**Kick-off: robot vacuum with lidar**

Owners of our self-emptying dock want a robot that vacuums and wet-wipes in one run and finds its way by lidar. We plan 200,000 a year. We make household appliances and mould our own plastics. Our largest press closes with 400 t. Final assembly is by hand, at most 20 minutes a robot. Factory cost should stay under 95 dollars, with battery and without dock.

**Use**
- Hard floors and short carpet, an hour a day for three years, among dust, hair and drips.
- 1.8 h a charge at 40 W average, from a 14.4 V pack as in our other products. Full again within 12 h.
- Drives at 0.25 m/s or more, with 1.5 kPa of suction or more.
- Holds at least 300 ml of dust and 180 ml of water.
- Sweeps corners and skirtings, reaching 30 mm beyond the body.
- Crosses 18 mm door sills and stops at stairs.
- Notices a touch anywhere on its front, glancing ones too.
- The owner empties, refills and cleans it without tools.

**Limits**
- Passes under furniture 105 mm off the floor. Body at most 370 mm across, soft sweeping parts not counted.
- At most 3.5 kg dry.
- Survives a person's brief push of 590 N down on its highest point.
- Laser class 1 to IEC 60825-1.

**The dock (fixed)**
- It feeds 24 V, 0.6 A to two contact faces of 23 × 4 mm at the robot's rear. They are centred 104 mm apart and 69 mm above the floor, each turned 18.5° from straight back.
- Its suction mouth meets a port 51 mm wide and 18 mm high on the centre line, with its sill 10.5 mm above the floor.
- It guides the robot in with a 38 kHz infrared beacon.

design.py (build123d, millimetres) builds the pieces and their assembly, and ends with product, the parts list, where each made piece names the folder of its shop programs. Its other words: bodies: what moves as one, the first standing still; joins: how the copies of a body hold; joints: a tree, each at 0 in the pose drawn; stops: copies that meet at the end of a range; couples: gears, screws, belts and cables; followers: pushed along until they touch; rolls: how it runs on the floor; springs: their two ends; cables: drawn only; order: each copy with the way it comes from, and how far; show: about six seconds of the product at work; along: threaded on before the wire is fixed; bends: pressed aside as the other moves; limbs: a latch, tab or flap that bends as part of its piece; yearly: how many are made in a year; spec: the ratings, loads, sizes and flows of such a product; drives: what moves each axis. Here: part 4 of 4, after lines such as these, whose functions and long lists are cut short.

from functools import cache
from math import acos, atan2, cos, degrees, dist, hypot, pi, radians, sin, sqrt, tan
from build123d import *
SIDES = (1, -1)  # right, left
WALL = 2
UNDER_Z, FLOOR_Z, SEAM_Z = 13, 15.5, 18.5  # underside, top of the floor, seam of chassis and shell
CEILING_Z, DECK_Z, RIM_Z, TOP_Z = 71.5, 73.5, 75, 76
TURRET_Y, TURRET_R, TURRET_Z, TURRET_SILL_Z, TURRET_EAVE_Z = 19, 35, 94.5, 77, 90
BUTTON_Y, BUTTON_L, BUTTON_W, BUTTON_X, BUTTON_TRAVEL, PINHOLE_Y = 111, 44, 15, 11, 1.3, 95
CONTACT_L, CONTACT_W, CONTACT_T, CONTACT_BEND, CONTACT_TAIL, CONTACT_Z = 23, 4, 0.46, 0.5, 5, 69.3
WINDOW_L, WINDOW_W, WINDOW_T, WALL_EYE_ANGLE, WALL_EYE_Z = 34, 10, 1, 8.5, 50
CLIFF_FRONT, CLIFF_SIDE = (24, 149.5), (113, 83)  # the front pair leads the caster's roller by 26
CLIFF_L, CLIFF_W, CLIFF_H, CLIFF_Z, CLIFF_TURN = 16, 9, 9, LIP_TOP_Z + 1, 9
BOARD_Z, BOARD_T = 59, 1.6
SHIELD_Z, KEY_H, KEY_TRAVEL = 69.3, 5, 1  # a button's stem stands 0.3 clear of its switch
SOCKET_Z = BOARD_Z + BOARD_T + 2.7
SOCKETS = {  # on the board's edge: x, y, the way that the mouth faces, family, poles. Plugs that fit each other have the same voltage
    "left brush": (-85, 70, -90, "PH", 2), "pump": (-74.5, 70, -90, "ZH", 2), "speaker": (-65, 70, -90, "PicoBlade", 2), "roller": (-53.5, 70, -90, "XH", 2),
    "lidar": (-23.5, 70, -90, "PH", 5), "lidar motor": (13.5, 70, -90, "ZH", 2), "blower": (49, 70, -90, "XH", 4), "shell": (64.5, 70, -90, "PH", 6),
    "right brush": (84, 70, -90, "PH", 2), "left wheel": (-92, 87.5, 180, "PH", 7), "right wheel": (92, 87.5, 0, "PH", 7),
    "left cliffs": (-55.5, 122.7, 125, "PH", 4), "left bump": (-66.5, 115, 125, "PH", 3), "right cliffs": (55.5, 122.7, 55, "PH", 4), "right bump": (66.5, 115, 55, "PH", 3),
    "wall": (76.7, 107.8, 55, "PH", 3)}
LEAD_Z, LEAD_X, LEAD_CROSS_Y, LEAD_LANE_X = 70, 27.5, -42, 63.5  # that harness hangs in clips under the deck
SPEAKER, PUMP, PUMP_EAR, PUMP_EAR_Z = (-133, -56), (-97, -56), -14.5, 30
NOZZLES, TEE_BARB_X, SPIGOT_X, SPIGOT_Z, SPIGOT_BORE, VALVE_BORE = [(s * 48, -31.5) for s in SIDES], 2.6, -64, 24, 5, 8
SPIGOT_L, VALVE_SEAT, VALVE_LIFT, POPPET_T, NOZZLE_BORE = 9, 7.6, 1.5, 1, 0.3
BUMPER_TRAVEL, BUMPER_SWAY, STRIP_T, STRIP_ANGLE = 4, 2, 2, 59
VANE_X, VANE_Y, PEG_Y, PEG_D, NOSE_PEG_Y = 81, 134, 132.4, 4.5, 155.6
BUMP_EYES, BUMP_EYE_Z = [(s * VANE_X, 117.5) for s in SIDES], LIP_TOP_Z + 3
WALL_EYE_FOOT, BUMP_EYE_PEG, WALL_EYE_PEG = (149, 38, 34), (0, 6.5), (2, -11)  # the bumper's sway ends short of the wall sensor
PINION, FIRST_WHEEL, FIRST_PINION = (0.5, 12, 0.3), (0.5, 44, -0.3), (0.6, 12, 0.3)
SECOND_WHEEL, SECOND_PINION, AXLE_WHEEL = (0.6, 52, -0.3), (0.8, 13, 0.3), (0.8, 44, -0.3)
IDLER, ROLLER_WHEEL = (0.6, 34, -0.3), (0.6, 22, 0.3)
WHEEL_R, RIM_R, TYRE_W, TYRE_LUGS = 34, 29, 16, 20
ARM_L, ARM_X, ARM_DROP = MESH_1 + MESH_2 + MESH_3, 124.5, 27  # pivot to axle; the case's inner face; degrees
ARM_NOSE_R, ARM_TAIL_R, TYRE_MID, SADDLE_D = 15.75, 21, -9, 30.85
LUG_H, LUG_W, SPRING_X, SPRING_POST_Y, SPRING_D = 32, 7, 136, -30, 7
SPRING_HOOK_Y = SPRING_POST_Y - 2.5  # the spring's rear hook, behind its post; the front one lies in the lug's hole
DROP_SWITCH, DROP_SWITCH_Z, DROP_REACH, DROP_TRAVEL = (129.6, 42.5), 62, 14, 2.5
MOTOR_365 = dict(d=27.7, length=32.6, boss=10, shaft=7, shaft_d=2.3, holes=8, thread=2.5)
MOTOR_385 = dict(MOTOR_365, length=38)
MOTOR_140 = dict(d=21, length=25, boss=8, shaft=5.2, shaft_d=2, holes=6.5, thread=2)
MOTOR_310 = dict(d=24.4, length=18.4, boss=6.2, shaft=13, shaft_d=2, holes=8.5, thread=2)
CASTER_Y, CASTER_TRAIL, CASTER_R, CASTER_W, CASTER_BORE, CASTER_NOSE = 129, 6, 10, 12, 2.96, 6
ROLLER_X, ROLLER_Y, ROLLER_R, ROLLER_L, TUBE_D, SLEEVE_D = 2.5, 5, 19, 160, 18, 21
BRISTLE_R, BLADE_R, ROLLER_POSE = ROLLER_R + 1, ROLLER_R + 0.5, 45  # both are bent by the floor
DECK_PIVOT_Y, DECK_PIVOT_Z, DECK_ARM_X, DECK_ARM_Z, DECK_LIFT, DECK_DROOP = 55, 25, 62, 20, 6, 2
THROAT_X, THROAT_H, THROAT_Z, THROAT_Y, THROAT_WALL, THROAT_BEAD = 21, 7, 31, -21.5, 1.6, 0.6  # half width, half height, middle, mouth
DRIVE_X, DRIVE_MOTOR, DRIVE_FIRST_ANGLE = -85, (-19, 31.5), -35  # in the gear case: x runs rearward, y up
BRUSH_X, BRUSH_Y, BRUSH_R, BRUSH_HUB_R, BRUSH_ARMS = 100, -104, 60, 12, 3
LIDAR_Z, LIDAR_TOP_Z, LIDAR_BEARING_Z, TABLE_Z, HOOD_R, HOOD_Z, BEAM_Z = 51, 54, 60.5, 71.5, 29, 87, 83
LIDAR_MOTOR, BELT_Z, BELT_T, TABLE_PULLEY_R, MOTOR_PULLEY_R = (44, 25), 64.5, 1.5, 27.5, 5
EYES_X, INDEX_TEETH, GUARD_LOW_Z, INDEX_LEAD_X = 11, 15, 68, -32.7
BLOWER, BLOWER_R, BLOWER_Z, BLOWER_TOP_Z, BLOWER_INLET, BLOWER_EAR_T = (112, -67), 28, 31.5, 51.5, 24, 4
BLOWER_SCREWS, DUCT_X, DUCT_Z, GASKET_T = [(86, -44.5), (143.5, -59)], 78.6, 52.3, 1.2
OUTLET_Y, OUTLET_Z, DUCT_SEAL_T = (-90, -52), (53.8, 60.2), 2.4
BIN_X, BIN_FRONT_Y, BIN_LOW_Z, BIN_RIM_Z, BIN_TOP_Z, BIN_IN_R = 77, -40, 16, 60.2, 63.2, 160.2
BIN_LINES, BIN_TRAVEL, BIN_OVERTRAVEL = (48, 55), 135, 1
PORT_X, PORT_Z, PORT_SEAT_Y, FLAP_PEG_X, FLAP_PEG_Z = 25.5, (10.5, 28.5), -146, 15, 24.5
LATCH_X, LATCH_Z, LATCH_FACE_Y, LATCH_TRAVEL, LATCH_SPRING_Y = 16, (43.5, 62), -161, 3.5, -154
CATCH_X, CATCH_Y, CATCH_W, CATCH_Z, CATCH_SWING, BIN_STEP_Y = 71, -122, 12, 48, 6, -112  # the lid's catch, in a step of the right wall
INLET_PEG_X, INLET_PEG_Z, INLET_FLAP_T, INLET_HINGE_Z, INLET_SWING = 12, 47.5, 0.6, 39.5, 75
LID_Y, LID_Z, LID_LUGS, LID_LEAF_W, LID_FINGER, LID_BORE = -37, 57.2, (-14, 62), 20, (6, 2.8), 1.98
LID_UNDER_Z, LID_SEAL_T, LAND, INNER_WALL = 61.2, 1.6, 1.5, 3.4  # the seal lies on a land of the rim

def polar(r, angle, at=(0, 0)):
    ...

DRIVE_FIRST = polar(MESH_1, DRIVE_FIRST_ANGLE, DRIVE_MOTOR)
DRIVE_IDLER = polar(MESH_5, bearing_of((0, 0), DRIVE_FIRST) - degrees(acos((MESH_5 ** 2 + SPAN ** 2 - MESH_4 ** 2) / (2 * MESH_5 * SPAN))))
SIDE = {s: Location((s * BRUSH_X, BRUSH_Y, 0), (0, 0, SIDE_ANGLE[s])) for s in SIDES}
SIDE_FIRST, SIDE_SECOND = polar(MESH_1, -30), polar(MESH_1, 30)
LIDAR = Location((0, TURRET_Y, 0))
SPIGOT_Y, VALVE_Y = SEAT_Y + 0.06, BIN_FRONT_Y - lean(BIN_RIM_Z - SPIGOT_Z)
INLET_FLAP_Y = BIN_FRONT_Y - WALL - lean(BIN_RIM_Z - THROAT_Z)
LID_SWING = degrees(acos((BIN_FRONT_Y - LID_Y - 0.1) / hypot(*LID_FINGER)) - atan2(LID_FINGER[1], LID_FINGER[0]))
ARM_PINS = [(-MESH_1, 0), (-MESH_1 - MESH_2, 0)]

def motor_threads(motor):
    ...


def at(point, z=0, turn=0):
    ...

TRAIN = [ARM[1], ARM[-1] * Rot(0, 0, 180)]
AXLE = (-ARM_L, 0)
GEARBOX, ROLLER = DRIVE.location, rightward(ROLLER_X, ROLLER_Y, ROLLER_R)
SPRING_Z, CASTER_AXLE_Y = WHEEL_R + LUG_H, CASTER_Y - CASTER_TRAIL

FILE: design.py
# ---------------------------------------------------------------- the product

BLACK, SATIN, SMOKED, GREY, WHITE = "#16181d plastic", "#2a2e32 plastic", "#0b0c10 plastic", "#55585c plastic", "#e8e6df plastic"
UP, DOWN, RIGHT, LEFT, FORE, AFT = [0, 0, 1], [0, 0, -1], [1, 0, 0], [-1, 0, 0], [0, 1, 0], [0, -1, 0]
HANDS = [(1, 1, "right", "Right"), (2, -1, "left", "Left")]


def made(material, finish, *names, **more):
    return {name: {"folder": name.lower().replace(" ", "_"), "material": material, "finish": finish, **more} for name in names}


def standard(designation, *names):
    return {name: {"bought": designation} for name in names}


def unit(name, what, finish, material, grams, **more):
    return {name: {"bought": what, "finish": finish, "material": material, "grams": grams, **more}}


def motor(name, what, sizes, grams):
    return {**unit(name, what, "zinc steel", "steel", grams[0], threads=motor_threads(sizes)), **unit(name + " rotor", what, "steel", "steel", grams[1])}


def some(name, count, group=1):
    """The group-th run of count copies."""
    return [f"{name}-{(group - 1) * count + k + 1}" for k in range(count)]


def put(copies, way=None, travel=30, **more):
    return {"put": [copies] if isinstance(copies, str) else copies, **({"from": way, "travel": travel} if way else {}), **more}


def hinge(name, on, point, axis, **more):
    return {"name": name, "type": "hinge", "on": on, "moves": name, "at": [round(v, 3) for v in point], "axis": axis, **more}


def slide(name, on, point, axis, travel, start=0, **more):
    return {**hinge(name, on, point, axis, **more), "type": "slide", "range": [start, travel]}


def spot(frame, point, z=0):
    return tuple((frame * at(point, z)).position)


def gears(follows, drive, follower, driver, between):
    return {"follows": follows, "drive": drive, "ratio": -driver[1] / follower[1], "between": between}


def lead(socket, *points, d=2, finish="#c0281e plastic", body="frame", end=None):
    """A lead from a socket of the main board; its last point lies on body."""
    x, y, angle = SOCKETS[socket][:3]
    way = [*polar(1, angle), 0]
    return {"d": d, "finish": finish, "through": [["frame", [*polar(-0.5, angle, (x, y)), SOCKET_Z], way]] + run(points, body, end)}


def twin(*route, **more):
    """A lead as two cores side by side, out and back; signal cores run with them."""
    middle, across, cores = lead(*route, **more), Vector(1, 0, 0), ([], [])
    d = round(0.6 * middle["d"], 1)
    for body, point, way in middle["through"]:
        level = Vector(way).cross(Vector(UP))
        across = level.normalized() if level.length > 0.1 else across
        for core, s in zip(cores, SIDES):
            core.append([body, [round(v, 2) for v in Vector(point) + across * s * d / 2], way])
    return [{"d": d, "finish": finish, "through": core} for core, finish in zip(cores, (middle["finish"], BLACK))]


def run(points, body="frame", end=None):
    ways = [Vector(points[min(k + 1, len(points) - 1)]) - Vector(points[max(k - 1, 0)]) for k in range(len(points))]
    ways[-1] = Vector(end) if end else ways[-1]
    return [["frame" if k < len(points) - 1 else body, list(point), [round(v, 2) for v in way.normalized()]] for k, (point, way) in enumerate(zip(points, ways))]


def hose(start, *points, end):
    """Silicone tube, 2 x 4."""
    return {"d": 4, "finish": "clear", "through": [["frame", list(start[0]), start[1]]] + run([start[0], *points], end=end)[1:]}


def shell_lead(s, lane, *end):
    """From the socket through a service loop, which lets the plug wait above the deck's window, and back through the clips; lane is its place in them."""
    x, rear = LEAD_LANE_X + lane, s * LEAD_X + lane / 2
    cross = [(38, LEAD_CROSS_Y + 5 - lane, LEAD_Z), *[(across, LEAD_CROSS_Y - lane / 2, LEAD_Z) for across in (3, -18)]] if s < 0 else [(40, LEAD_CROSS_Y + 1 - lane / 2, LEAD_Z)]
    return ["shell", (x + 1, 60, 62), (x, 53, 50), (x, 44, 47), (x, 38, 58), (x, 32, LEAD_Z - 1), *[(x, y, LEAD_Z) for y in (26, 5, -16)], (x - 6, -31, LEAD_Z), *cross,
            *[(rear, y, LEAD_Z) for y in (-53, -63, -90, -121)], *end]


def wheel_module(k, s, hand, Hand):
    out, inward = [s, 0, 0], [-s, 0, 0]
    return [{"group": f"{hand} wheel", "steps": [put(f"Wheel-{k}"), put(f"Tyre-{k}", in_place="poured")]}, {"group": f"{hand} arm", "steps": [
        put(f"{Hand} arm-1"), put([f"Axle bearing outer-{k}", f"Axle bearing inner-{k}"], out), put([f"Wheel motor-{k}", f"Wheel motor rotor-{k}"], inward, 40),
        put(some("Wheel motor screw", 2, k), out), put(f"Pinion-{k}", out), put(some("Gear pin", 2, k), out), put(f"Axle gear-{k}", out, 35),
        put(f"First gear-{k}", out), put(f"Second gear-{k}", out), put(f"Arm cover-{k}", out), put(some("Arm screw", 3, k), out),
        put(f"@{hand} wheel", inward), put(f"Wheel screw-{k}", inward)]}]


def side_drive(k, hand):
    first, second = some("Brush gear", 2, k)
    return [{"group": f"{hand} brush motor", "steps": [put(f"Side gear lid-{k}"), put([f"Brush motor-{k}", f"Brush motor rotor-{k}"], UP),
                                                      put(some("Brush motor screw", 2, k), DOWN), put(f"Brush pinion-{k}", DOWN)]},
            {"group": f"{hand} side drive", "steps": [put(f"Side gear case-{k}"), put(some("Brush gear pin", 2, k), UP), put(f"Brush shaft-{k}", UP),
                                                     put(second, UP), put(first, UP), put(f"@{hand} brush motor", UP)]},
            {"group": f"{hand} brush", "steps": [put(f"Brush hub-{k}"), put(some("Bristle arm", BRUSH_ARMS, k), UP, 12), put(f"Felt washer-{k}", UP)]}]


WHEEL_RATIO = FIRST_WHEEL[1] / PINION[1] * SECOND_WHEEL[1] / FIRST_PINION[1] * AXLE_WHEEL[1] / SECOND_PINION[1]  # 53.8
ROLLER_RATIO = FIRST_WHEEL[1] / PINION[1] * ROLLER_WHEEL[1] / FIRST_PINION[1]  # 6.7
BRUSH_RATIO = (FIRST_WHEEL[1] / PINION[1]) ** 3  # 49.3
LIDAR_RATIO = (2 * TABLE_PULLEY_R + BELT_T) / (2 * MOTOR_PULLEY_R + BELT_T)  # 4.9


def drive(joint, name, ratio, efficiency, rated, peak, rpm):
    """The motor's rated and peak torque in mN m and its speed, brought through the gearing."""
    return {"joint": joint, "by": name, "rated": round(rated * ratio * efficiency / 1000, 4), "peak": round(peak * ratio * efficiency / 1000, 4),
            "speed": round(rpm * 6 / ratio), "brake": False}


product = {
    "name": "Robot vacuum with lidar",
    "yearly": 200000,
    "pieces": {
        **made("ABS", BLACK, "Chassis", "Bay roof", "Bumper strip", "Battery hatch", "Wheel", "Right wheel housing",
               "Left wheel housing", "Pivot cap", "Side gear lid", "Lidar base", "Turntable", "Lidar hood", "Duct", "Bin", "Latch"),
        **made("PC-ABS", BLACK, "Upper shell", "Bumper", "Turret guard"), **made("ABS", SATIN, "Top cover", "Tank lid", "Bin lid", "Brush deck", "Roller tube", "Roller drive end", "Roller idle end", "Mop plate"),
        **made("ABS", GREY, "Roller guard"), **made("ABS", "#5fb4e0 plastic", "Filter frame"),
        **made("ABS", "#b39b74 paint", "Gold ring"), **made("ABS", "#b9bcc0 paint", "Latch trim"),
        **made("PC", "#24292c plastic", "Top panel", "Button"), **made("PC", SMOKED, "Rear window", "Window"), **made("PP", "clear", "Board shield"),
        **made("acetal (POM)", WHITE, "Pinion", "First gear", "Axle gear", "Roller gear", "Brush gear", "Lidar pulley"),
        **made("PA6", "#e6dca8 plastic", "Second gear", "Idler", "Brush shaft"),
        **made("PA6-GF30", BLACK, "Right arm", "Left arm"), **made("acetal (POM)", BLACK, "Side gear case"),
        **made("PA6", BLACK, "Arm cover", "Roller gear case", "Roller gear cover", "Caster fork", "Brush hub", "Bearing block"), **made("PA6", WHITE, "Caster roller"),
        **made("TPE", "black rubber", "Tyre"), **made("rubber NR", "#e8562a rubber", "Roller blades"), **made("rubber NR", "grey rubber", "Scraper"),
        **made("silicone", "black rubber", "Bellows", "Port flap", "Inlet flap"), **made("silicone", "#5fb4e0 rubber", "Fill plug"),
        **made("foam", "dark grey foam", "Blower gasket", "Duct seal", "Lid seal", "Inlet seal", "Muffler", "Filter sponge", "Battery pad"), **made("felt", "grey felt", "Felt washer"),
        **made("fabric", "light grey fabric", "Mop cloth", "Filter mesh"),
        **made("brass C360", "brass", "Brush pinion"), **made("cold-heading steel C10C", "zinc steel", "Caster stem"), **made("sintered steel", "blackened steel", "Counterweight"),
        **made("aluminium 5052-H32", "#55565a anodised aluminium", "Turret disc"), **made("brass C260", "nickel", "Contact"),
        **made("stainless spring steel 301", "stainless steel", "Bumper spring", flexible=True),
        **made("spring steel", "steel", "Wheel spring"), **made("stainless steel 304", "stainless steel", "Latch spring", "Button spring"),
        **made("FR4", "green plastic", "Main board"),
        **standard("TAPPING 2.9x9.5", "Shell screw", "Hatch screw", "Board screw", "Wheel screw", "Housing screw", "Cap screw", "Lidar screw"),
        **standard("TAPPING 2.9x13", "Side drive screw", "Blower screw", "Weight screw"), **standard("TAPPING 2.2x9.5", "Arm screw", "Guard screw"),
        **standard("TAPPING 2.2x6.5", "Strip screw", "Spring screw", "Sensor screw", "Switch screw", "Pump screw", "Gearbox screw", "Head screw"),
        **standard("ISO7045 M2.5x5", "Wheel motor screw", "Roller motor screw"), **standard("ISO7045 M2x4", "Brush motor screw"),  # with a locking patch
        **standard("ISO7045 M2x5", "Lidar motor screw"),
        **standard("ISO2338 2x16", "Gear pin"), **standard("ISO2338 2x14", "Brush gear pin"), **unit("Lid pin", "hinge pin 2 x 10, knurled at one end", "stainless steel", "stainless steel", 0.25),
        **unit("Caster axle", "axle pin 3 x 28, knurled at one end", "zinc steel", "steel", 1.6), **unit("Caster clip", "round wire snap ring 4.6 x 0.45", "steel", "spring steel", 0.014, flexible=True),
        **unit("Roller pin", "axle pin 3 x 12, knurled at one end", "stainless steel", "stainless steel", 0.7),
        **standard("BEARING 688", "Axle bearing outer", "Axle bearing inner"), **standard("BEARING 683", "Roller bearing outer", "Roller bearing inner"),
        **standard("BEARING 6805", "Lidar bearing outer", "Lidar bearing inner"),
        **motor("Wheel motor", "DC motor RS-365 12 V 4 W with Hall encoder and knurled shaft", MOTOR_365, (48, 22)),
        **motor("Roller motor", "DC motor RS-385 14.4 V 10 W with knurled shaft", MOTOR_385, (54, 26)),
        **motor("Brush motor", "DC motor 140 size 14.4 V 1 W", MOTOR_140, (15, 7)),
        **motor("Lidar motor", "DC motor RF-310 5 V 0.3 W with knurled shaft", MOTOR_310, (19, 9)),
        **unit("Blower", "brushless blower motor 14.4 V 25 W, 2 kPa", BLACK, "PBT-GF30", 90), **unit("Impeller", "brushless blower motor 14.4 V 25 W, 2 kPa", GREY, "PBT-GF30", 30),
        **unit("Battery", "keyed lithium-ion battery pack 4S2P 14.4 V 6400 mAh 10 A with protection board and thermistor", "#2f7fd0 plastic", "PVC", 400),
        **unit("Battery connector", "board-mounted battery connector with 5 sprung pins, 6 A each", BLACK, "PA6", 2),
        **unit("Lidar core", "laser triangulation ranging module 5 V 1 W, class 1, with receiving coil", SMOKED, "PC", 24),
        **unit("Lidar coil", "inductive power and optical data link module 5 V", "copper", "copper", 6),
        **unit("Lidar belt", "square rubber belt 1.5 x 1.5, 200 long, stretched 7%", "black rubber", "rubber", 1),
        **unit("Index sensor", "slotted optical interrupter 3.3 V", BLACK, "PC", 1), **unit("Bump sensor", "slotted optical interrupter 3.3 V, gap 10, with mounting tab", BLACK, "PC", 2),
        **unit("Cliff sensor", "infrared reflective cliff sensor 3.3 V", SMOKED, "PC", 3), **unit("Wall sensor", "infrared distance sensor 3.3 V", SMOKED, "PC", 5),
        **unit("Dock receiver", "infrared receiver 38 kHz 3.3 V", SMOKED, "PC", 1),
        **unit("Drop switch", "detector microswitch 30 V 0.1 A, makes at 1 of 2.5 mm", BLACK, "PA6", 2), **unit("Drop plunger", "detector microswitch 30 V 0.1 A, makes at 1 of 2.5 mm", "#c0281e plastic", "PA6", 0.1),
        **unit("Key switch", "tactile switch 6 x 6 x 5 with a soft stem, 12 V 50 mA, makes at 0.4 of 1 mm", "zinc steel", "brass", 0.2), **unit("Key plunger", "tactile switch 6 x 6 x 5 with a soft stem, 12 V 50 mA, makes at 0.4 of 1 mm", BLACK, "PA6", 0.1),
        **unit("Speaker", "speaker 23 mm 8 ohm 1 W", "zinc steel", "steel", 7), **unit("Pump", "diaphragm water pump 5 V 0.5 W", WHITE, "PP", 22),
        **unit("Tank valve", "self-sealing water coupling, silicone socket with a sprung poppet", "#e8e6df rubber", "silicone", 1),
        **unit("Tank poppet", "self-sealing water coupling, silicone socket with a sprung poppet", WHITE, "acetal (POM)", 0.05), **unit("Water spigot", "water coupling spigot with hose barb", WHITE, "ABS", 1),
        **unit("Drip nozzle", "drip nozzle with hose barb, bore 0.3", WHITE, "ABS", 0.5), **unit("Drip tee", "drip nozzle with two hose barbs, bore 0.3", WHITE, "ABS", 0.5),
        **unit("Pleated filter", "pleated filter H11 with a foam edge, 67 x 42 x 8", WHITE, "card", 6),
        **unit("Bristle row", "nylon bristle strip 158 long", BLACK, "PA6", 4, flexible=True), **unit("Bristle arm", "nylon bristle tuft in a sleeve", "#8c8c8e plastic", "PA6", 1, flexible=True),
    },
    "bodies": {
        "frame": ["Chassis-1"],
        "bumper": ["Bumper-1", "Bumper strip-1", *some("Window", 2), *some("Strip screw", 6)],
        **{name: copies for k, s, hand, Hand in HANDS for name, copies in {
            f"{hand} arm": [f"{Hand} arm-1", f"Arm cover-{k}", f"Wheel motor-{k}", f"Axle bearing outer-{k}", *some("Arm screw", 3, k), *some("Wheel motor screw", 2, k),
                            *some("Gear pin", 2, k)],
            f"{hand} wheel": [f"Wheel-{k}", f"Tyre-{k}", f"Axle gear-{k}", f"Axle bearing inner-{k}", f"Wheel screw-{k}"],
            f"{hand} second gear": [f"Second gear-{k}"], f"{hand} first gear": [f"First gear-{k}"], f"{hand} wheel rotor": [f"Wheel motor rotor-{k}", f"Pinion-{k}"],
            f"{hand} brush": [f"Brush shaft-{k}", f"Brush hub-{k}", f"Felt washer-{k}", *some("Bristle arm", BRUSH_ARMS, k)],
            f"{hand} brush second gear": [f"Brush gear-{2 * k}"], f"{hand} brush first gear": [f"Brush gear-{2 * k - 1}"],
            f"{hand} brush rotor": [f"Brush motor rotor-{k}", f"Brush pinion-{k}"], f"{hand} button": [f"Button-{k}"],
            f"{hand} key": [f"Key plunger-{k}"], f"{hand} drop switch": [f"Drop plunger-{k}"]}.items()},
        "caster": ["Caster fork-1", "Caster stem-1", "Caster clip-1", "Caster axle-1"], "caster roller": ["Caster roller-1"],
        "deck": ["Brush deck-1", "Roller gear case-1", "Roller gear cover-1", "Roller motor-1", "Roller guard-1", "Scraper-1", "Bearing block-1", "Roller bearing outer-1",
                 *some("Gearbox screw", 4), *some("Roller motor screw", 2), *some("Gear pin", 2, 3)],
        "roller": ["Roller tube-1", "Roller blades-1", "Roller drive end-1", "Roller idle end-1", "Roller pin-1", "Roller bearing inner-1", "Roller gear-1", *some("Bristle row", 2)],
        "idler": ["Idler-1"], "roller first gear": ["First gear-3"], "roller rotor": ["Roller motor rotor-1", "Pinion-3"],
        "lidar": ["Turntable-1", "Lidar core-1", "Lidar hood-1", "Lidar bearing outer-1", *some("Head screw", 5)], "lidar rotor": ["Lidar motor rotor-1", "Lidar pulley-1"],
        "impeller": ["Impeller-1"],
        "bin": ["Bin-1", "Tank lid-1", "Fill plug-1", "Tank valve-1", "Inlet flap-1", "Port flap-1", "Latch spring-1", *some("Lid pin", 2)],
        "tank valve": ["Tank poppet-1"], "latch": ["Latch-1", "Latch trim-1"], "bin lid": ["Bin lid-1", "Lid seal-1", "Filter frame-1", "Filter mesh-1", "Filter sponge-1", "Pleated filter-1"],
    },
    "joins": [
        ["Top cover-1", "Upper shell-1", "snap"], ["Top panel-1", "Top cover-1", "glue"], ["Gold ring-1", "Top cover-1", "glue"], ["Rear window-1", "Upper shell-1", "glue"],
        ["Turret disc-1", "Turret guard-1", "glue"], ["Muffler-1", "Upper shell-1", "glue"], ["Battery connector-1", "Main board-1", "solder"], ["Mop plate-1", "Chassis-1", "snap"],
        ["Mop cloth-1", "Mop plate-1", "glue"],  # only hook-and-loop tape is glued on, and the cloth peels off it
        ["Bellows-1", "Chassis-1", "snap"],  # its collar grips the deck's throat and rises with it
        *[[copy, "Upper shell-1", "glue"] for copy in some("Dock receiver", 2)], *[[copy, "Bumper-1", "glue"] for copy in some("Window", 2)],
        *[[copy, "Chassis-1", "snap"] for copy in some("Cliff sensor", 4)], *[[copy, "Chassis-1", "press"] for copy in ("Water spigot-1", "Drip nozzle-1", "Drip tee-1")],
        ["Speaker-1", "Chassis-1", "glue"], *[[copy, "Battery hatch-1", "glue"] for copy in some("Battery pad", 2)],
        *[join for k, s, hand, Hand in HANDS for join in (
            [f"Axle bearing outer-{k}", f"{Hand} arm-1", "press"],
            [f"Axle bearing inner-{k}", f"Axle gear-{k}", "press"], [f"Pinion-{k}", f"Wheel motor rotor-{k}", "press"], [f"Tyre-{k}", f"Wheel-{k}", "overmould"],
            *[[pin, f"{Hand} arm-1", "press"] for pin in some("Gear pin", 2, k)], [f"Gear pin-{k + 4}", "Roller gear case-1", "press"],
            [f"Brush pinion-{k}", f"Brush motor rotor-{k}", "glue"], *[[pin, f"Side gear case-{k}", "press"] for pin in some("Brush gear pin", 2, k)],
            *[[arm, f"Brush hub-{k}", "glue"] for arm in some("Bristle arm", BRUSH_ARMS, k)], [f"Brush hub-{k}", f"Brush shaft-{k}", "snap"],
            [f"Bristle row-{k}", "Roller blades-1", "glue"],
            [f"Lid pin-{k}", "Bin-1", "press"], [f"Key switch-{k}", "Main board-1", "solder"])],
        ["Caster stem-1", "Caster fork-1", "press"], ["Caster axle-1", "Caster fork-1", "press"], ["Caster clip-1", "Caster stem-1", "snap"],
        ["Pinion-3", "Roller motor rotor-1", "press"], ["Roller blades-1", "Roller tube-1", "glue"], ["Roller drive end-1", "Roller tube-1", "glue"],
        ["Roller idle end-1", "Roller tube-1", "glue"], ["Roller pin-1", "Roller idle end-1", "press"], ["Roller bearing inner-1", "Roller pin-1", "press"],
        ["Roller bearing outer-1", "Bearing block-1", "press"], ["Roller guard-1", "Brush deck-1", "snap"], ["Scraper-1", "Roller guard-1", "glue"],
        ["Lidar bearing inner-1", "Lidar base-1", "glue"], ["Lidar bearing outer-1", "Turntable-1", "glue"], ["Lidar pulley-1", "Lidar motor rotor-1", "press"],
        ["Lidar coil-1", "Lidar base-1", "glue"], ["Index sensor-1", "Lidar base-1", "glue"],
        ["Blower gasket-1", "Duct-1", "glue"], ["Duct seal-1", "Duct-1", "glue"], ["Lid seal-1", "Bin lid-1", "glue"], ["Inlet seal-1", "Chassis-1", "glue"],
        ["Tank lid-1", "Bin-1", "weld"],  # ultrasonic; the ridge that melts is not drawn
        ["Pleated filter-1", "Filter frame-1", "press"],  # by its foam edge, which is drawn squeezed
        ["Fill plug-1", "Tank lid-1", "press"], ["Tank valve-1", "Bin-1", "snap"], ["Filter frame-1", "Bin lid-1", "snap"], ["Port flap-1", "Bin-1", "snap"],
        ["Inlet flap-1", "Bin-1", "snap"], ["Latch trim-1", "Latch-1", "glue"],
    ],
    "joints": [
        *[joint for k, s, hand, Hand in HANDS for joint in (
            hinge(f"{hand} arm", "frame", (s * ARM_X, ARM_L, WHEEL_R), RIGHT, range=[0, ARM_DROP], lifted=True),
            hinge(f"{hand} wheel", f"{hand} arm", spot(TRAIN[k - 1], AXLE, TYRE_MID), RIGHT),
            hinge(f"{hand} second gear", f"{hand} arm", spot(TRAIN[k - 1], ARM_PINS[1], 8), RIGHT),
            hinge(f"{hand} first gear", f"{hand} arm", spot(TRAIN[k - 1], ARM_PINS[0], 8), RIGHT),
            hinge(f"{hand} wheel rotor", f"{hand} arm", spot(TRAIN[k - 1], (0, 0)), RIGHT),
            hinge(f"{hand} brush", "frame", spot(SIDE[s], (0, 0), FLOOR_Z), UP),
            hinge(f"{hand} brush second gear", "frame", spot(SIDE[s], SIDE_SECOND, 21), UP),
            hinge(f"{hand} brush first gear", "frame", spot(SIDE[s], SIDE_FIRST, 24), UP),
            hinge(f"{hand} brush rotor", "frame", spot(SIDE[s], (0, 0), 29), UP),
            slide(f"{hand} button", "frame", (s * BUTTON_X, BUTTON_Y, TOP_Z), DOWN, BUTTON_TRAVEL),
            slide(f"{hand} key", "frame", (s * BUTTON_X, BUTTON_Y, BOARD_Z + BOARD_T + 3), DOWN, KEY_TRAVEL),
            slide(f"{hand} drop switch", "frame", (s * DROP_SWITCH[0], DROP_SWITCH[1] + DROP_REACH - 4, DROP_SWITCH_Z - 0.5), AFT, DROP_TRAVEL))],
        hinge("caster", "frame", (0, CASTER_Y, 30), UP, holds_by="load"), hinge("caster roller", "caster", (0, CASTER_AXLE_Y, CASTER_R), RIGHT),
        hinge("deck", "frame", (0, DECK_PIVOT_Y, DECK_PIVOT_Z), LEFT, range=[-DECK_DROOP, DECK_LIFT], holds_by="load", lifted=True),  # the floor carries it
        hinge("roller", "deck", (ROLLER_X, ROLLER_Y, ROLLER_R), RIGHT), hinge("idler", "deck", spot(GEARBOX, DRIVE_IDLER, 10), RIGHT),
        hinge("roller first gear", "deck", spot(GEARBOX, DRIVE_FIRST, 8), RIGHT), hinge("roller rotor", "deck", spot(GEARBOX, DRIVE_MOTOR), RIGHT),
        hinge("lidar", "frame", (0, TURRET_Y, BELT_Z), UP), hinge("lidar rotor", "frame", spot(LIDAR, LIDAR_MOTOR, LIDAR_Z), UP),
        hinge("impeller", "frame", (*BLOWER, BLOWER_Z + 5), DOWN),
        slide("bumper", "frame", (0, NOSE_PEG_Y, CEILING_Z), AFT, BUMPER_TRAVEL),
        slide("bin", "frame", (0, -100, BIN_LOW_Z), AFT, BIN_TRAVEL, -BIN_OVERTRAVEL, comes_out=True, after={"latch": LATCH_TRAVEL}),
        slide("latch", "bin", (0, LATCH_SPRING_Y, 52), DOWN, LATCH_TRAVEL),
        slide("tank valve", "bin", (SPIGOT_X, VALVE_Y - VALVE_SEAT, SPIGOT_Z), FORE, VALVE_LIFT, -BIN_OVERTRAVEL),
        hinge("bin lid", "bin", (sum(LID_LUGS) / 2, LID_Y, LID_Z), LEFT, range=[0, round(LID_SWING)], holds_by="hand",
              after={"latch": LATCH_TRAVEL, "bin": BIN_TRAVEL, "lid catch": CATCH_SWING}),
    ],
    "limbs": [
        {"name": "lid catch", "of": "Bin lid-1", "box": [[CATCH_X - 1.2, CATCH_Y - CATCH_W, CATCH_Z - 6], [BIN_X, CATCH_Y + CATCH_W, LID_UNDER_Z - 1]],
         "at": [CATCH_X + 0.9, CATCH_Y, LID_UNDER_Z - 1], "axis": AFT, "range": [0, CATCH_SWING]},
        {"name": "inlet flap", "of": "Inlet flap-1", "box": [[-2 * THROAT_X, -2 * THROAT_H, -1], [2 * THROAT_X, INLET_HINGE_Z - THROAT_Z, 1]],
         "at": [0, round(INLET_FLAP_Y - INLET_FLAP_T / 2, 2), INLET_HINGE_Z], "axis": LEFT, "range": [0, INLET_SWING]},
    ],
    "stops": [
        *[stop for k, s, hand, Hand in HANDS for stop in (
            {"joint": f"{hand} arm", "at": 0, "between": [f"Arm cover-{k}", f"{Hand} wheel housing-1"]},
            {"joint": f"{hand} arm", "at": ARM_DROP, "between": [f"{Hand} arm-1", f"{Hand} wheel housing-1"]},
            {"joint": f"{hand} button", "at": 0, "between": [f"Button-{k}", "Top cover-1"]},
            {"joint": f"{hand} button", "at": BUTTON_TRAVEL, "between": [f"Button-{k}", "Upper shell-1"]},
            *[{"joint": f"{hand} key", "at": end, "between": [f"Key plunger-{k}", f"Key switch-{k}"]} for end in (0, KEY_TRAVEL)],
            *[{"joint": f"{hand} drop switch", "at": end, "between": [f"Drop plunger-{k}", f"Drop switch-{k}"]} for end in (0, DROP_TRAVEL)])],
        {"joint": "deck", "at": -DECK_DROOP, "between": ["Brush deck-1", "Chassis-1"]}, {"joint": "deck", "at": DECK_LIFT, "between": ["Brush deck-1", "Lidar base-1"]},
        *[{"joint": "bumper", "at": end, "between": ["Bumper-1", "Upper shell-1"]} for end in (0, BUMPER_TRAVEL)],
        {"joint": "latch", "at": 0, "between": ["Latch-1", "Tank lid-1"]}, {"joint": "latch", "at": LATCH_TRAVEL, "between": ["Latch-1", "Bin-1"]},
        {"joint": "bin", "at": -BIN_OVERTRAVEL, "between": ["Bin-1", "Chassis-1"]}, {"joint": "bin lid", "at": 0, "between": ["Bin lid-1", "Bin-1"]},
        *[{"joint": "tank valve", "at": end, "between": ["Tank poppet-1", "Tank valve-1"]} for end in (-BIN_OVERTRAVEL, VALVE_LIFT)],
    ],
    # All gears and plain journals are greased.
    "couples": [
        *[couple for k, s, hand, Hand in HANDS for couple in (
            gears(f"{hand} second gear", f"{hand} wheel", SECOND_PINION, AXLE_WHEEL, [f"Second gear-{k}", f"Axle gear-{k}"]),
            gears(f"{hand} first gear", f"{hand} second gear", FIRST_PINION, SECOND_WHEEL, [f"First gear-{k}", f"Second gear-{k}"]),
            gears(f"{hand} wheel rotor", f"{hand} first gear", PINION, FIRST_WHEEL, [f"Pinion-{k}", f"First gear-{k}"]),
            gears(f"{hand} brush second gear", f"{hand} brush", PINION, FIRST_WHEEL, [f"Brush gear-{2 * k}", f"Brush shaft-{k}"]),
            gears(f"{hand} brush first gear", f"{hand} brush second gear", PINION, FIRST_WHEEL, some("Brush gear", 2, k)),
            gears(f"{hand} brush rotor", f"{hand} brush first gear", PINION, FIRST_WHEEL, [f"Brush pinion-{k}", f"Brush gear-{2 * k - 1}"]))],
        gears("idler", "roller", IDLER, ROLLER_WHEEL, ["Idler-1", "Roller gear-1"]), gears("roller first gear", "idler", FIRST_PINION, IDLER, ["First gear-3", "Idler-1"]),
        gears("roller rotor", "roller first gear", PINION, FIRST_WHEEL, ["Pinion-3", "First gear-3"]),
        {"follows": "lidar rotor", "drive": "lidar", "between": ["Lidar pulley-1", "Turntable-1"], "belt": "Lidar belt-1"},
    ],

    "followers": [follower for k, s, hand, Hand in HANDS for follower in (
        {"joint": f"{hand} key", "between": [f"Key plunger-{k}", f"Button-{k}"], "toward": -1},
        {"joint": f"{hand} drop switch", "between": [f"Drop plunger-{k}", f"{Hand} arm-1"], "toward": -1})] + [
        {"joint": "tank valve", "between": ["Tank poppet-1", "Water spigot-1"], "toward": 1}],
    "drives": [
        *[entry for k, s, hand, Hand in HANDS for entry in (
            drive(f"{hand} wheel", [f"Wheel motor-{k}", f"Wheel motor rotor-{k}"], WHEEL_RATIO, 0.73, 7.5, 25, 4600),
            drive(f"{hand} brush", [f"Brush motor-{k}", f"Brush motor rotor-{k}"], BRUSH_RATIO, 0.7, 1.1, 4, 7900))],
        drive("roller", ["Roller motor-1", "Roller motor rotor-1"], ROLLER_RATIO, 0.8, 11, 45, 8400),
        drive("lidar", ["Lidar motor-1", "Lidar motor rotor-1"], LIDAR_RATIO, 0.85, 0.5, 1.8, 1620),
        drive("impeller", ["Blower-1", "Impeller-1"], 1, 1, 9, 15, 22000),
    ],
    "rolls": {"along": FORE, "wheels": [["right wheel", "Tyre-1"], ["left wheel", "Tyre-2"], ["caster roller", "Caster roller-1"]]},
    "bends": [["Bumper spring-1", "Bumper-1"], ["Bellows-1", "Brush deck-1"]],
    "springs": [
        *[spring for k, s, hand, Hand in HANDS for spring in (
            {"copy": f"Wheel spring-{k}", "from": [f"{hand} arm", [s * SPRING_X, ARM_L, SPRING_Z]], "to": ["frame", [s * SPRING_X, SPRING_HOOK_Y, SPRING_Z]]},
            {"copy": f"Button spring-{k}", "from": ["frame", [s * BUTTON_X, BUTTON_Y, 69.5]], "to": [f"{hand} button", [s * BUTTON_X, BUTTON_Y, TOP_Z - 1.5]]})],
        {"copy": "Latch spring-1", "from": ["bin", [0, LATCH_SPRING_Y, PORT_Z[1] + WALL]], "to": ["latch", [0, LATCH_SPRING_Y, LATCH_Z[0]]]},
    ],
    # Rails. CELL: 14.4 V from the battery through its connector (two pins of 6 A a pole) and a slow 12 A fuse. A stand-alone charger feeds it 16.8 V, 0.6 A from the
    # dock's 24 V on the two rear contacts, and wakes an empty pack. PACK: CELL behind the main switch, 3.9 A in rated running and 9.7 A if all drives peak at once;
    # the left button turns it on, and the controller holds it, or lets it go after a long press or ten idle minutes. Switched off, the robot draws under 0.1 mA.
    # 5 V, 1 A from a step-down converter on PACK or the dock: lidar core (switched), lidar motor, pump, speaker amplifier. 3.3 V, 0.5 A: controller, map processor with radio, sensors.
    # Wheel motors (1.5 A peak): one H-bridge each on PACK; motor, encoder and drop switch share the socket "right wheel" or "left wheel" (2 A).
    # Roller (2.5 A peak, 3 A socket), side brushes (0.4 A), pump (0.1 A) and lidar motor (0.1 A): a low-side switch with a flywheel diode each, on the socket of that name;
    # a shunt under the roller's and each brush's switch shows a jam, and the controller stops it.
    # Blower (1.8 A, 3 A peak and socket): its own driver on PACK, with speed command and speed output. Lidar: 5 V, serial data and index pulses on "lidar".
    # Cliff, bump and wall sensors: controller inputs, each on its socket; contacts and dock receivers share "shell".
    # There are no brakes; either button stops all drives, as does a wheel that drops by 23.
    "cables": [
        *[cable for k, s, hand, Hand in HANDS for cable in (
            *twin(f"{hand} wheel", (s * 100, 81, 61), (s * 96, 66, 57), (s * 87, 57, 53), (s * 87, ARM_L, WHEEL_R + 11), d=2.6, body=f"{hand} arm", end=DOWN),
            *twin(f"{hand} wheel", (s * 108, 82, 62), (s * 122, 69, 62), (s * 123, 55, 62), (s * (DROP_SWITCH[0] - 2.6), 48, 62), d=1.4, finish="#2f9e6a plastic"),
            *twin(f"{hand} cliffs", (s * 57, 130, 60), (s * 46, 137, 53), (s * 35.3, 141.7, 50), (s * 26, 147, 46), (s * CLIFF_FRONT[0], CLIFF_FRONT[1], CLIFF_Z + CLIFF_H), d=1.6,
                  finish="#e6c229 plastic", end=DOWN),
            *twin(f"{hand} cliffs", (s * 63, 129, 60), (s * 74, 119, 57), (s * 84, 106, 50), (s * 93, 88, 48), (s * 109, 84, 46), (s * CLIFF_SIDE[0], CLIFF_SIDE[1], CLIFF_Z + CLIFF_H), d=1.6,
                  finish="#e6c229 plastic", end=DOWN),
            *twin(f"{hand} bump", (s * 74, 123, 59), (s * 80, 123, 48), (s * VANE_X, 124, BUMP_EYE_Z + 7), d=1.6, finish="#2a5fd0 plastic", end=DOWN))],
        *twin("wall", (86, 112, 62), (108, 104, 62), (134, 82, 60), (148, 58, 60), (WALL_EYE_FOOT[0] + 2.5, 40, 60), (WALL_EYE_FOOT[0] + 2.5, 31, 60), d=1.6, finish="#2a5fd0 plastic", end=AFT),
        *twin("roller", (-50, 58, 62), (-42, 44, 58), (-41, 34, 58), (-45, 30, 59), body="deck", end=LEFT),
        *twin("lidar", (-25, 63, 59), (-28, 52, 49), (-15, 36, 49), (0, 22, 52), (0, TURRET_Y, 63), end=UP, finish="#2a5fd0 plastic"),
        *twin("lidar", (-27, 63, 59), (-32, 52, 49), (-33, 30, 48.5), (INDEX_LEAD_X, TURRET_Y + 1, 49), (INDEX_LEAD_X, TURRET_Y, 53.5), (-30.8, TURRET_Y, 56), d=1.4, end=RIGHT, finish="#2f9e6a plastic"),
        *twin("lidar motor", (16, 65, 62), (25, 62.5, 60), (28, 58, 54), (28, 57, 44), (30, 55, 33), (38.6, 51.2, 31.4), d=1.4, end=RIGHT),
        *twin("blower", (53, 62, 65), (66, 57, 66), (77, 44, 62), (84, 10, 58), (93, -22, 50), (91, -40, 41), (94, -45.5, 38), d=2.4),
        *twin("right brush", (86, 55, 65), (84, 10, 65), (84, -40, 66), (92, -85, 66), (100, -97, 56.4), d=1.6, end=DOWN),
        *twin("left brush", (-80, 60, 63), (-50, 50, 65), (-40.5, 30, 65.5), (-40.5, 0, 65.5), (-60, -24, 65.5), (-86, -40, 66), (-90, -85, 66), (-95.5, -98.6, 56.4), d=1.6, end=DOWN),
        *twin("pump", (-70, 60, 61), (-50, 47, 62), (-40.5, 30, 63), (-40.5, 0, 63), (-60, -22, 62), (-88, -33, 57), (-103, -44, 52), (-108, -50, 43), (-105.2, -54, 40), d=1.6),
        *twin("speaker", (-61, 60, 59), (-49, 45, 60), (-39, 30, 60.5), (-40.5, 0, 60.5), (-60, -19, 59), (-96, -36, 59), (-112, -45, 55), (-128, -51, 46), (*SPEAKER, FLOOR_Z + 8), d=1.4,
              end=DOWN),
        *[core for s in SIDES for core in twin(*shell_lead(s, 0.8 if s > 0 else -0.8, (*polar(154.3, s * 10 - 90), 68)), d=1.4, finish="#e6c229 plastic")],
        *[lead(*shell_lead(s, s * 2.5, (s * 32, -139, LEAD_Z), (*polar(159.8, s * 15.5 - 90), CONTACT_Z)), d=1.4, finish=colour) for s, colour in zip(SIDES, ("#c0281e plastic", BLACK))],
        hose(((SPIGOT_X, -29, SPIGOT_Z), FORE), (-65, -22.5, 26.1), (-67.7, -18.9, 31.4), (-75.5, -18, 46.5), (-86.5, -20, 54.5), (-92, -23.5, 59.5), (-96, -31, 67),
             (-97.5, -40.5, 68.2), (-97.2, -48.8, 63.3), (PUMP[0], PUMP[1] + 4, FLOOR_Z + 39), end=DOWN),
        hose(((PUMP[0], PUMP[1] - 4, FLOOR_Z + 39), UP), (-96, -56, 64), (-93, -46, 68), (-88, -37, 64), (-80, -32, 53), (-76, -30, 49), (-68, -28, 43), (-55, -31, 35),
             (NOZZLES[1][0] - TEE_BARB_X, NOZZLES[1][1], FLOOR_Z + 9), end=DOWN),
        hose(((NOZZLES[1][0] + TEE_BARB_X, NOZZLES[1][1], FLOOR_Z + 9), UP), (-46, -28, 48), (-42.5, -25, 61), (-30, -24, 67), (0, -24, 67), (30, -24, 67),
             (42.5, -25, 61), (47, -28, 48), (*NOZZLES[0], FLOOR_Z + 9), end=DOWN),
    ],
    "order": [
        *[group for hand in HANDS for group in wheel_module(*hand)],
        *[group for k, s, hand, Hand in HANDS for group in side_drive(k, hand)],
        {"group": "caster", "steps": [put("Caster fork-1"), put("Caster stem-1", DOWN, 40), put("Caster roller-1", DOWN), put("Caster axle-1", RIGHT, 40)]},
        {"group": "roller", "steps": [
            put("Roller tube-1"), put("Roller blades-1", RIGHT, 170), *[put(f"Bristle row-{k}", [0, *polar(1, ROLLER_POSE + turn)]) for k, turn in ((1, 90), (2, 270))],
            put("Roller drive end-1", LEFT), put("Roller idle end-1", RIGHT), put("Roller pin-1", RIGHT), put(["Roller bearing outer-1", "Roller bearing inner-1"], RIGHT), put("Bearing block-1", RIGHT)]},
        {"group": "roller drive", "steps": [
            put("Roller gear case-1"), put(["Roller motor-1", "Roller motor rotor-1"], RIGHT), put(some("Roller motor screw", 2), LEFT), put("Pinion-3", LEFT),
            put(some("Gear pin", 2, 3), LEFT), put("First gear-3", LEFT), put("Idler-1", LEFT), put("Roller gear-1", LEFT, 35), put("Roller gear cover-1", LEFT),
            put(some("Gearbox screw", 2, 2), LEFT)]},
        {"group": "deck", "steps": [put("Brush deck-1"), put("@roller", DOWN, 45), put("@roller drive", LEFT, 50), put(some("Gearbox screw", 2), LEFT)]},
        {"group": "guard", "steps": [put("Roller guard-1"), put("Scraper-1", DOWN)]},
        {"group": "lidar", "steps": [
            put("Lidar base-1"), put(["Lidar motor-1", "Lidar motor rotor-1"], DOWN), put(some("Lidar motor screw", 2), UP), put("Lidar pulley-1", UP), put("Lidar coil-1", DOWN),
            put("Index sensor-1", UP), put(["Lidar bearing outer-1", "Lidar bearing inner-1"], UP), put("Turntable-1", UP), put("Lidar belt-1", in_place="wound"),
            put("Lidar core-1", UP), put(some("Head screw", 2), UP), put("Lidar hood-1", UP), put(some("Head screw", 5)[2:], UP), put("Turret guard-1", UP, 45),
            put(some("Guard screw", 3), DOWN), put("Turret disc-1", UP)]},
        {"group": "board", "steps": [put("Main board-1"), *[put([f"Key switch-{k}", f"Key plunger-{k}"], UP) for k in (1, 2)], put("Battery connector-1", DOWN)]},
        {"group": "duct", "steps": [put("Duct-1"), put("Blower gasket-1", DOWN), put("Duct seal-1", LEFT)]},
        {"group": "latch", "steps": [put("Latch-1"), put("Latch trim-1", AFT)]},
        {"group": "filter", "steps": [put("Filter frame-1"), put("Filter mesh-1", UP), put("Filter sponge-1", UP), put("Pleated filter-1", UP)]},
        {"group": "bin lid", "steps": [put("Bin lid-1"), put("Lid seal-1", DOWN), put("@filter", DOWN)]},
        {"group": "hatch", "steps": [put("Battery hatch-1"), put(some("Battery pad", 2), UP)]},
        {"group": "bin", "steps": [
            put("Bin-1"), put("Port flap-1", AFT), put("Inlet flap-1", AFT, 8), put(["Tank valve-1", "Tank poppet-1"], FORE), put("Latch spring-1", UP, 40), put("@latch", UP), put("Tank lid-1", UP), put("Fill plug-1", UP),
            put("@bin lid", UP), put("Lid pin-1", LEFT, 15), put("Lid pin-2", RIGHT, 15)]},
        {"group": "window", "steps": [put("Rear window-1"), put(some("Contact", 2), UP)]},
        {"group": "shell", "steps": [put("Upper shell-1"), put("@window", DOWN, 60), put(some("Dock receiver", 2), DOWN, 60), put("Muffler-1", LEFT)]},
        {"group": "bumper", "steps": [put("Bumper-1"), put("Window-1", [*polar(1, WALL_EYE_ANGLE), 0]), put("Window-2", FORE)]},
        {"group": "mop", "steps": [put("Mop plate-1"), put("Mop cloth-1", DOWN)]},
        put("Chassis-1"), put(some("Cliff sensor", 4) + some("Bump sensor", 2) + ["Wall sensor-1", "Speaker-1", "Pump-1", "Drip nozzle-1", "Drip tee-1"], UP, 65),
        put(some("Counterweight", 2), UP, 45), put(some("Weight screw", 2), UP, 50), put("Water spigot-1", AFT, 15), put("Inlet seal-1", AFT), put("Bellows-1", FORE, 10),
        put(some("Sensor screw", 3) + ["Pump screw-1"], UP, 60), put("Bumper spring-1", UP, 50), put("Spring screw-1", UP, 50), put("@caster", DOWN, 45), put("Caster clip-1", UP, 12),
        *[step for k, s, hand, Hand in HANDS for step in (
            put(f"@{hand} arm", UP, 80), put(f"{Hand} wheel housing-1", UP, 60), put(some("Housing screw", 3, k), UP, 50), put(f"Wheel spring-{k}", UP),
            put([f"Drop switch-{k}", f"Drop plunger-{k}"], UP), put(f"Switch screw-{k}", UP), put(f"@{hand} side drive", UP, 70), put(some("Side drive screw", 2, k), UP, 60))],
        put("@deck", UP, 80), put(some("Pivot cap", 2), UP, 60), put(some("Cap screw", 2), UP, 60), put("@guard", DOWN),
        put(["Blower-1", "Impeller-1"], UP, 50), put("@duct", UP), put(some("Blower screw", 2), UP, 40),
        put("@lidar", UP, 50), put(some("Lidar screw", 4), UP, 55), put("@board", UP, 45), put("Board shield-1", UP, 45), put(some("Board screw", 4), UP, 45),
        put("@bin", AFT, 140), put("Bay roof-1", UP), put("@shell", UP, 85), put(some("Shell screw", 8), DOWN, 55), put("@bumper", UP, 85), put("Bumper strip-1", DOWN, 40), put(some("Strip screw", 6), DOWN),
        put(some("Button spring", 2), UP), put("Button-1", UP), put("Button-2", UP), put("Top cover-1", UP, 35), put("Gold ring-1", UP), put("Top panel-1", UP),
        put("Battery-1", DOWN, 60), put("@hatch", DOWN), put(some("Hatch screw", 4), DOWN),
        put("@right brush", DOWN), put("@left brush", DOWN), put("@mop", DOWN),
    ],
    "show": [
        {"move": {"right button": BUTTON_TRAVEL}, "seconds": 0.3}, {"move": {"right button": 0, "lidar": 360}, "seconds": 0.6},
        {"move": {"roll": 300, "lidar": 1800, "roller": -2160, "impeller": 3600, "right brush": 720, "left brush": -720}, "seconds": 2, "steady": True},
        {"move": {"bumper": BUMPER_TRAVEL, "deck": DECK_LIFT}, "seconds": 0.3},
        {"move": {"roll": 0, "bumper": 0, "deck": 0, "caster": 180, "lidar": 2880, "roller": -3600, "impeller": 6480, "right brush": 1260, "left brush": -1260}, "seconds": 1.5},
        {"move": {"right arm": ARM_DROP, "left arm": ARM_DROP}, "seconds": 0.4}, {"move": {"right arm": 0, "left arm": 0}, "seconds": 0.3},
        {"move": {"latch": LATCH_TRAVEL}, "seconds": 0.2}, {"move": {"bin": BIN_TRAVEL}, "seconds": 0.8}, {"move": {"lid catch": CATCH_SWING}, "seconds": 0.1},
        {"move": {"bin lid": 80}, "seconds": 0.6},
    ],
    "spec": {"size": [330, 330, 95], "grams": 3000, "volts": 14.4, "watts": 40, "run_hours": 1.8, "loads": [{"on": "Turret guard-1", "newtons": 590, "way": DOWN}],
             "flows": [{"of": "air", "in": [0, THROAT_Y + 4, THROAT_Z], "out": [0, -70, THROAT_Z], "bore": 12, "open": {"inlet flap": INLET_SWING}},  # from the roller to the dust room, below the filter
                       {"of": "air", "in": [BIN_X - 1, BLOWER[1], sum(OUTLET_Z) / 2], "out": [*BLOWER, DUCT_Z], "bore": 5}]},  # from above the filter to the blower
}
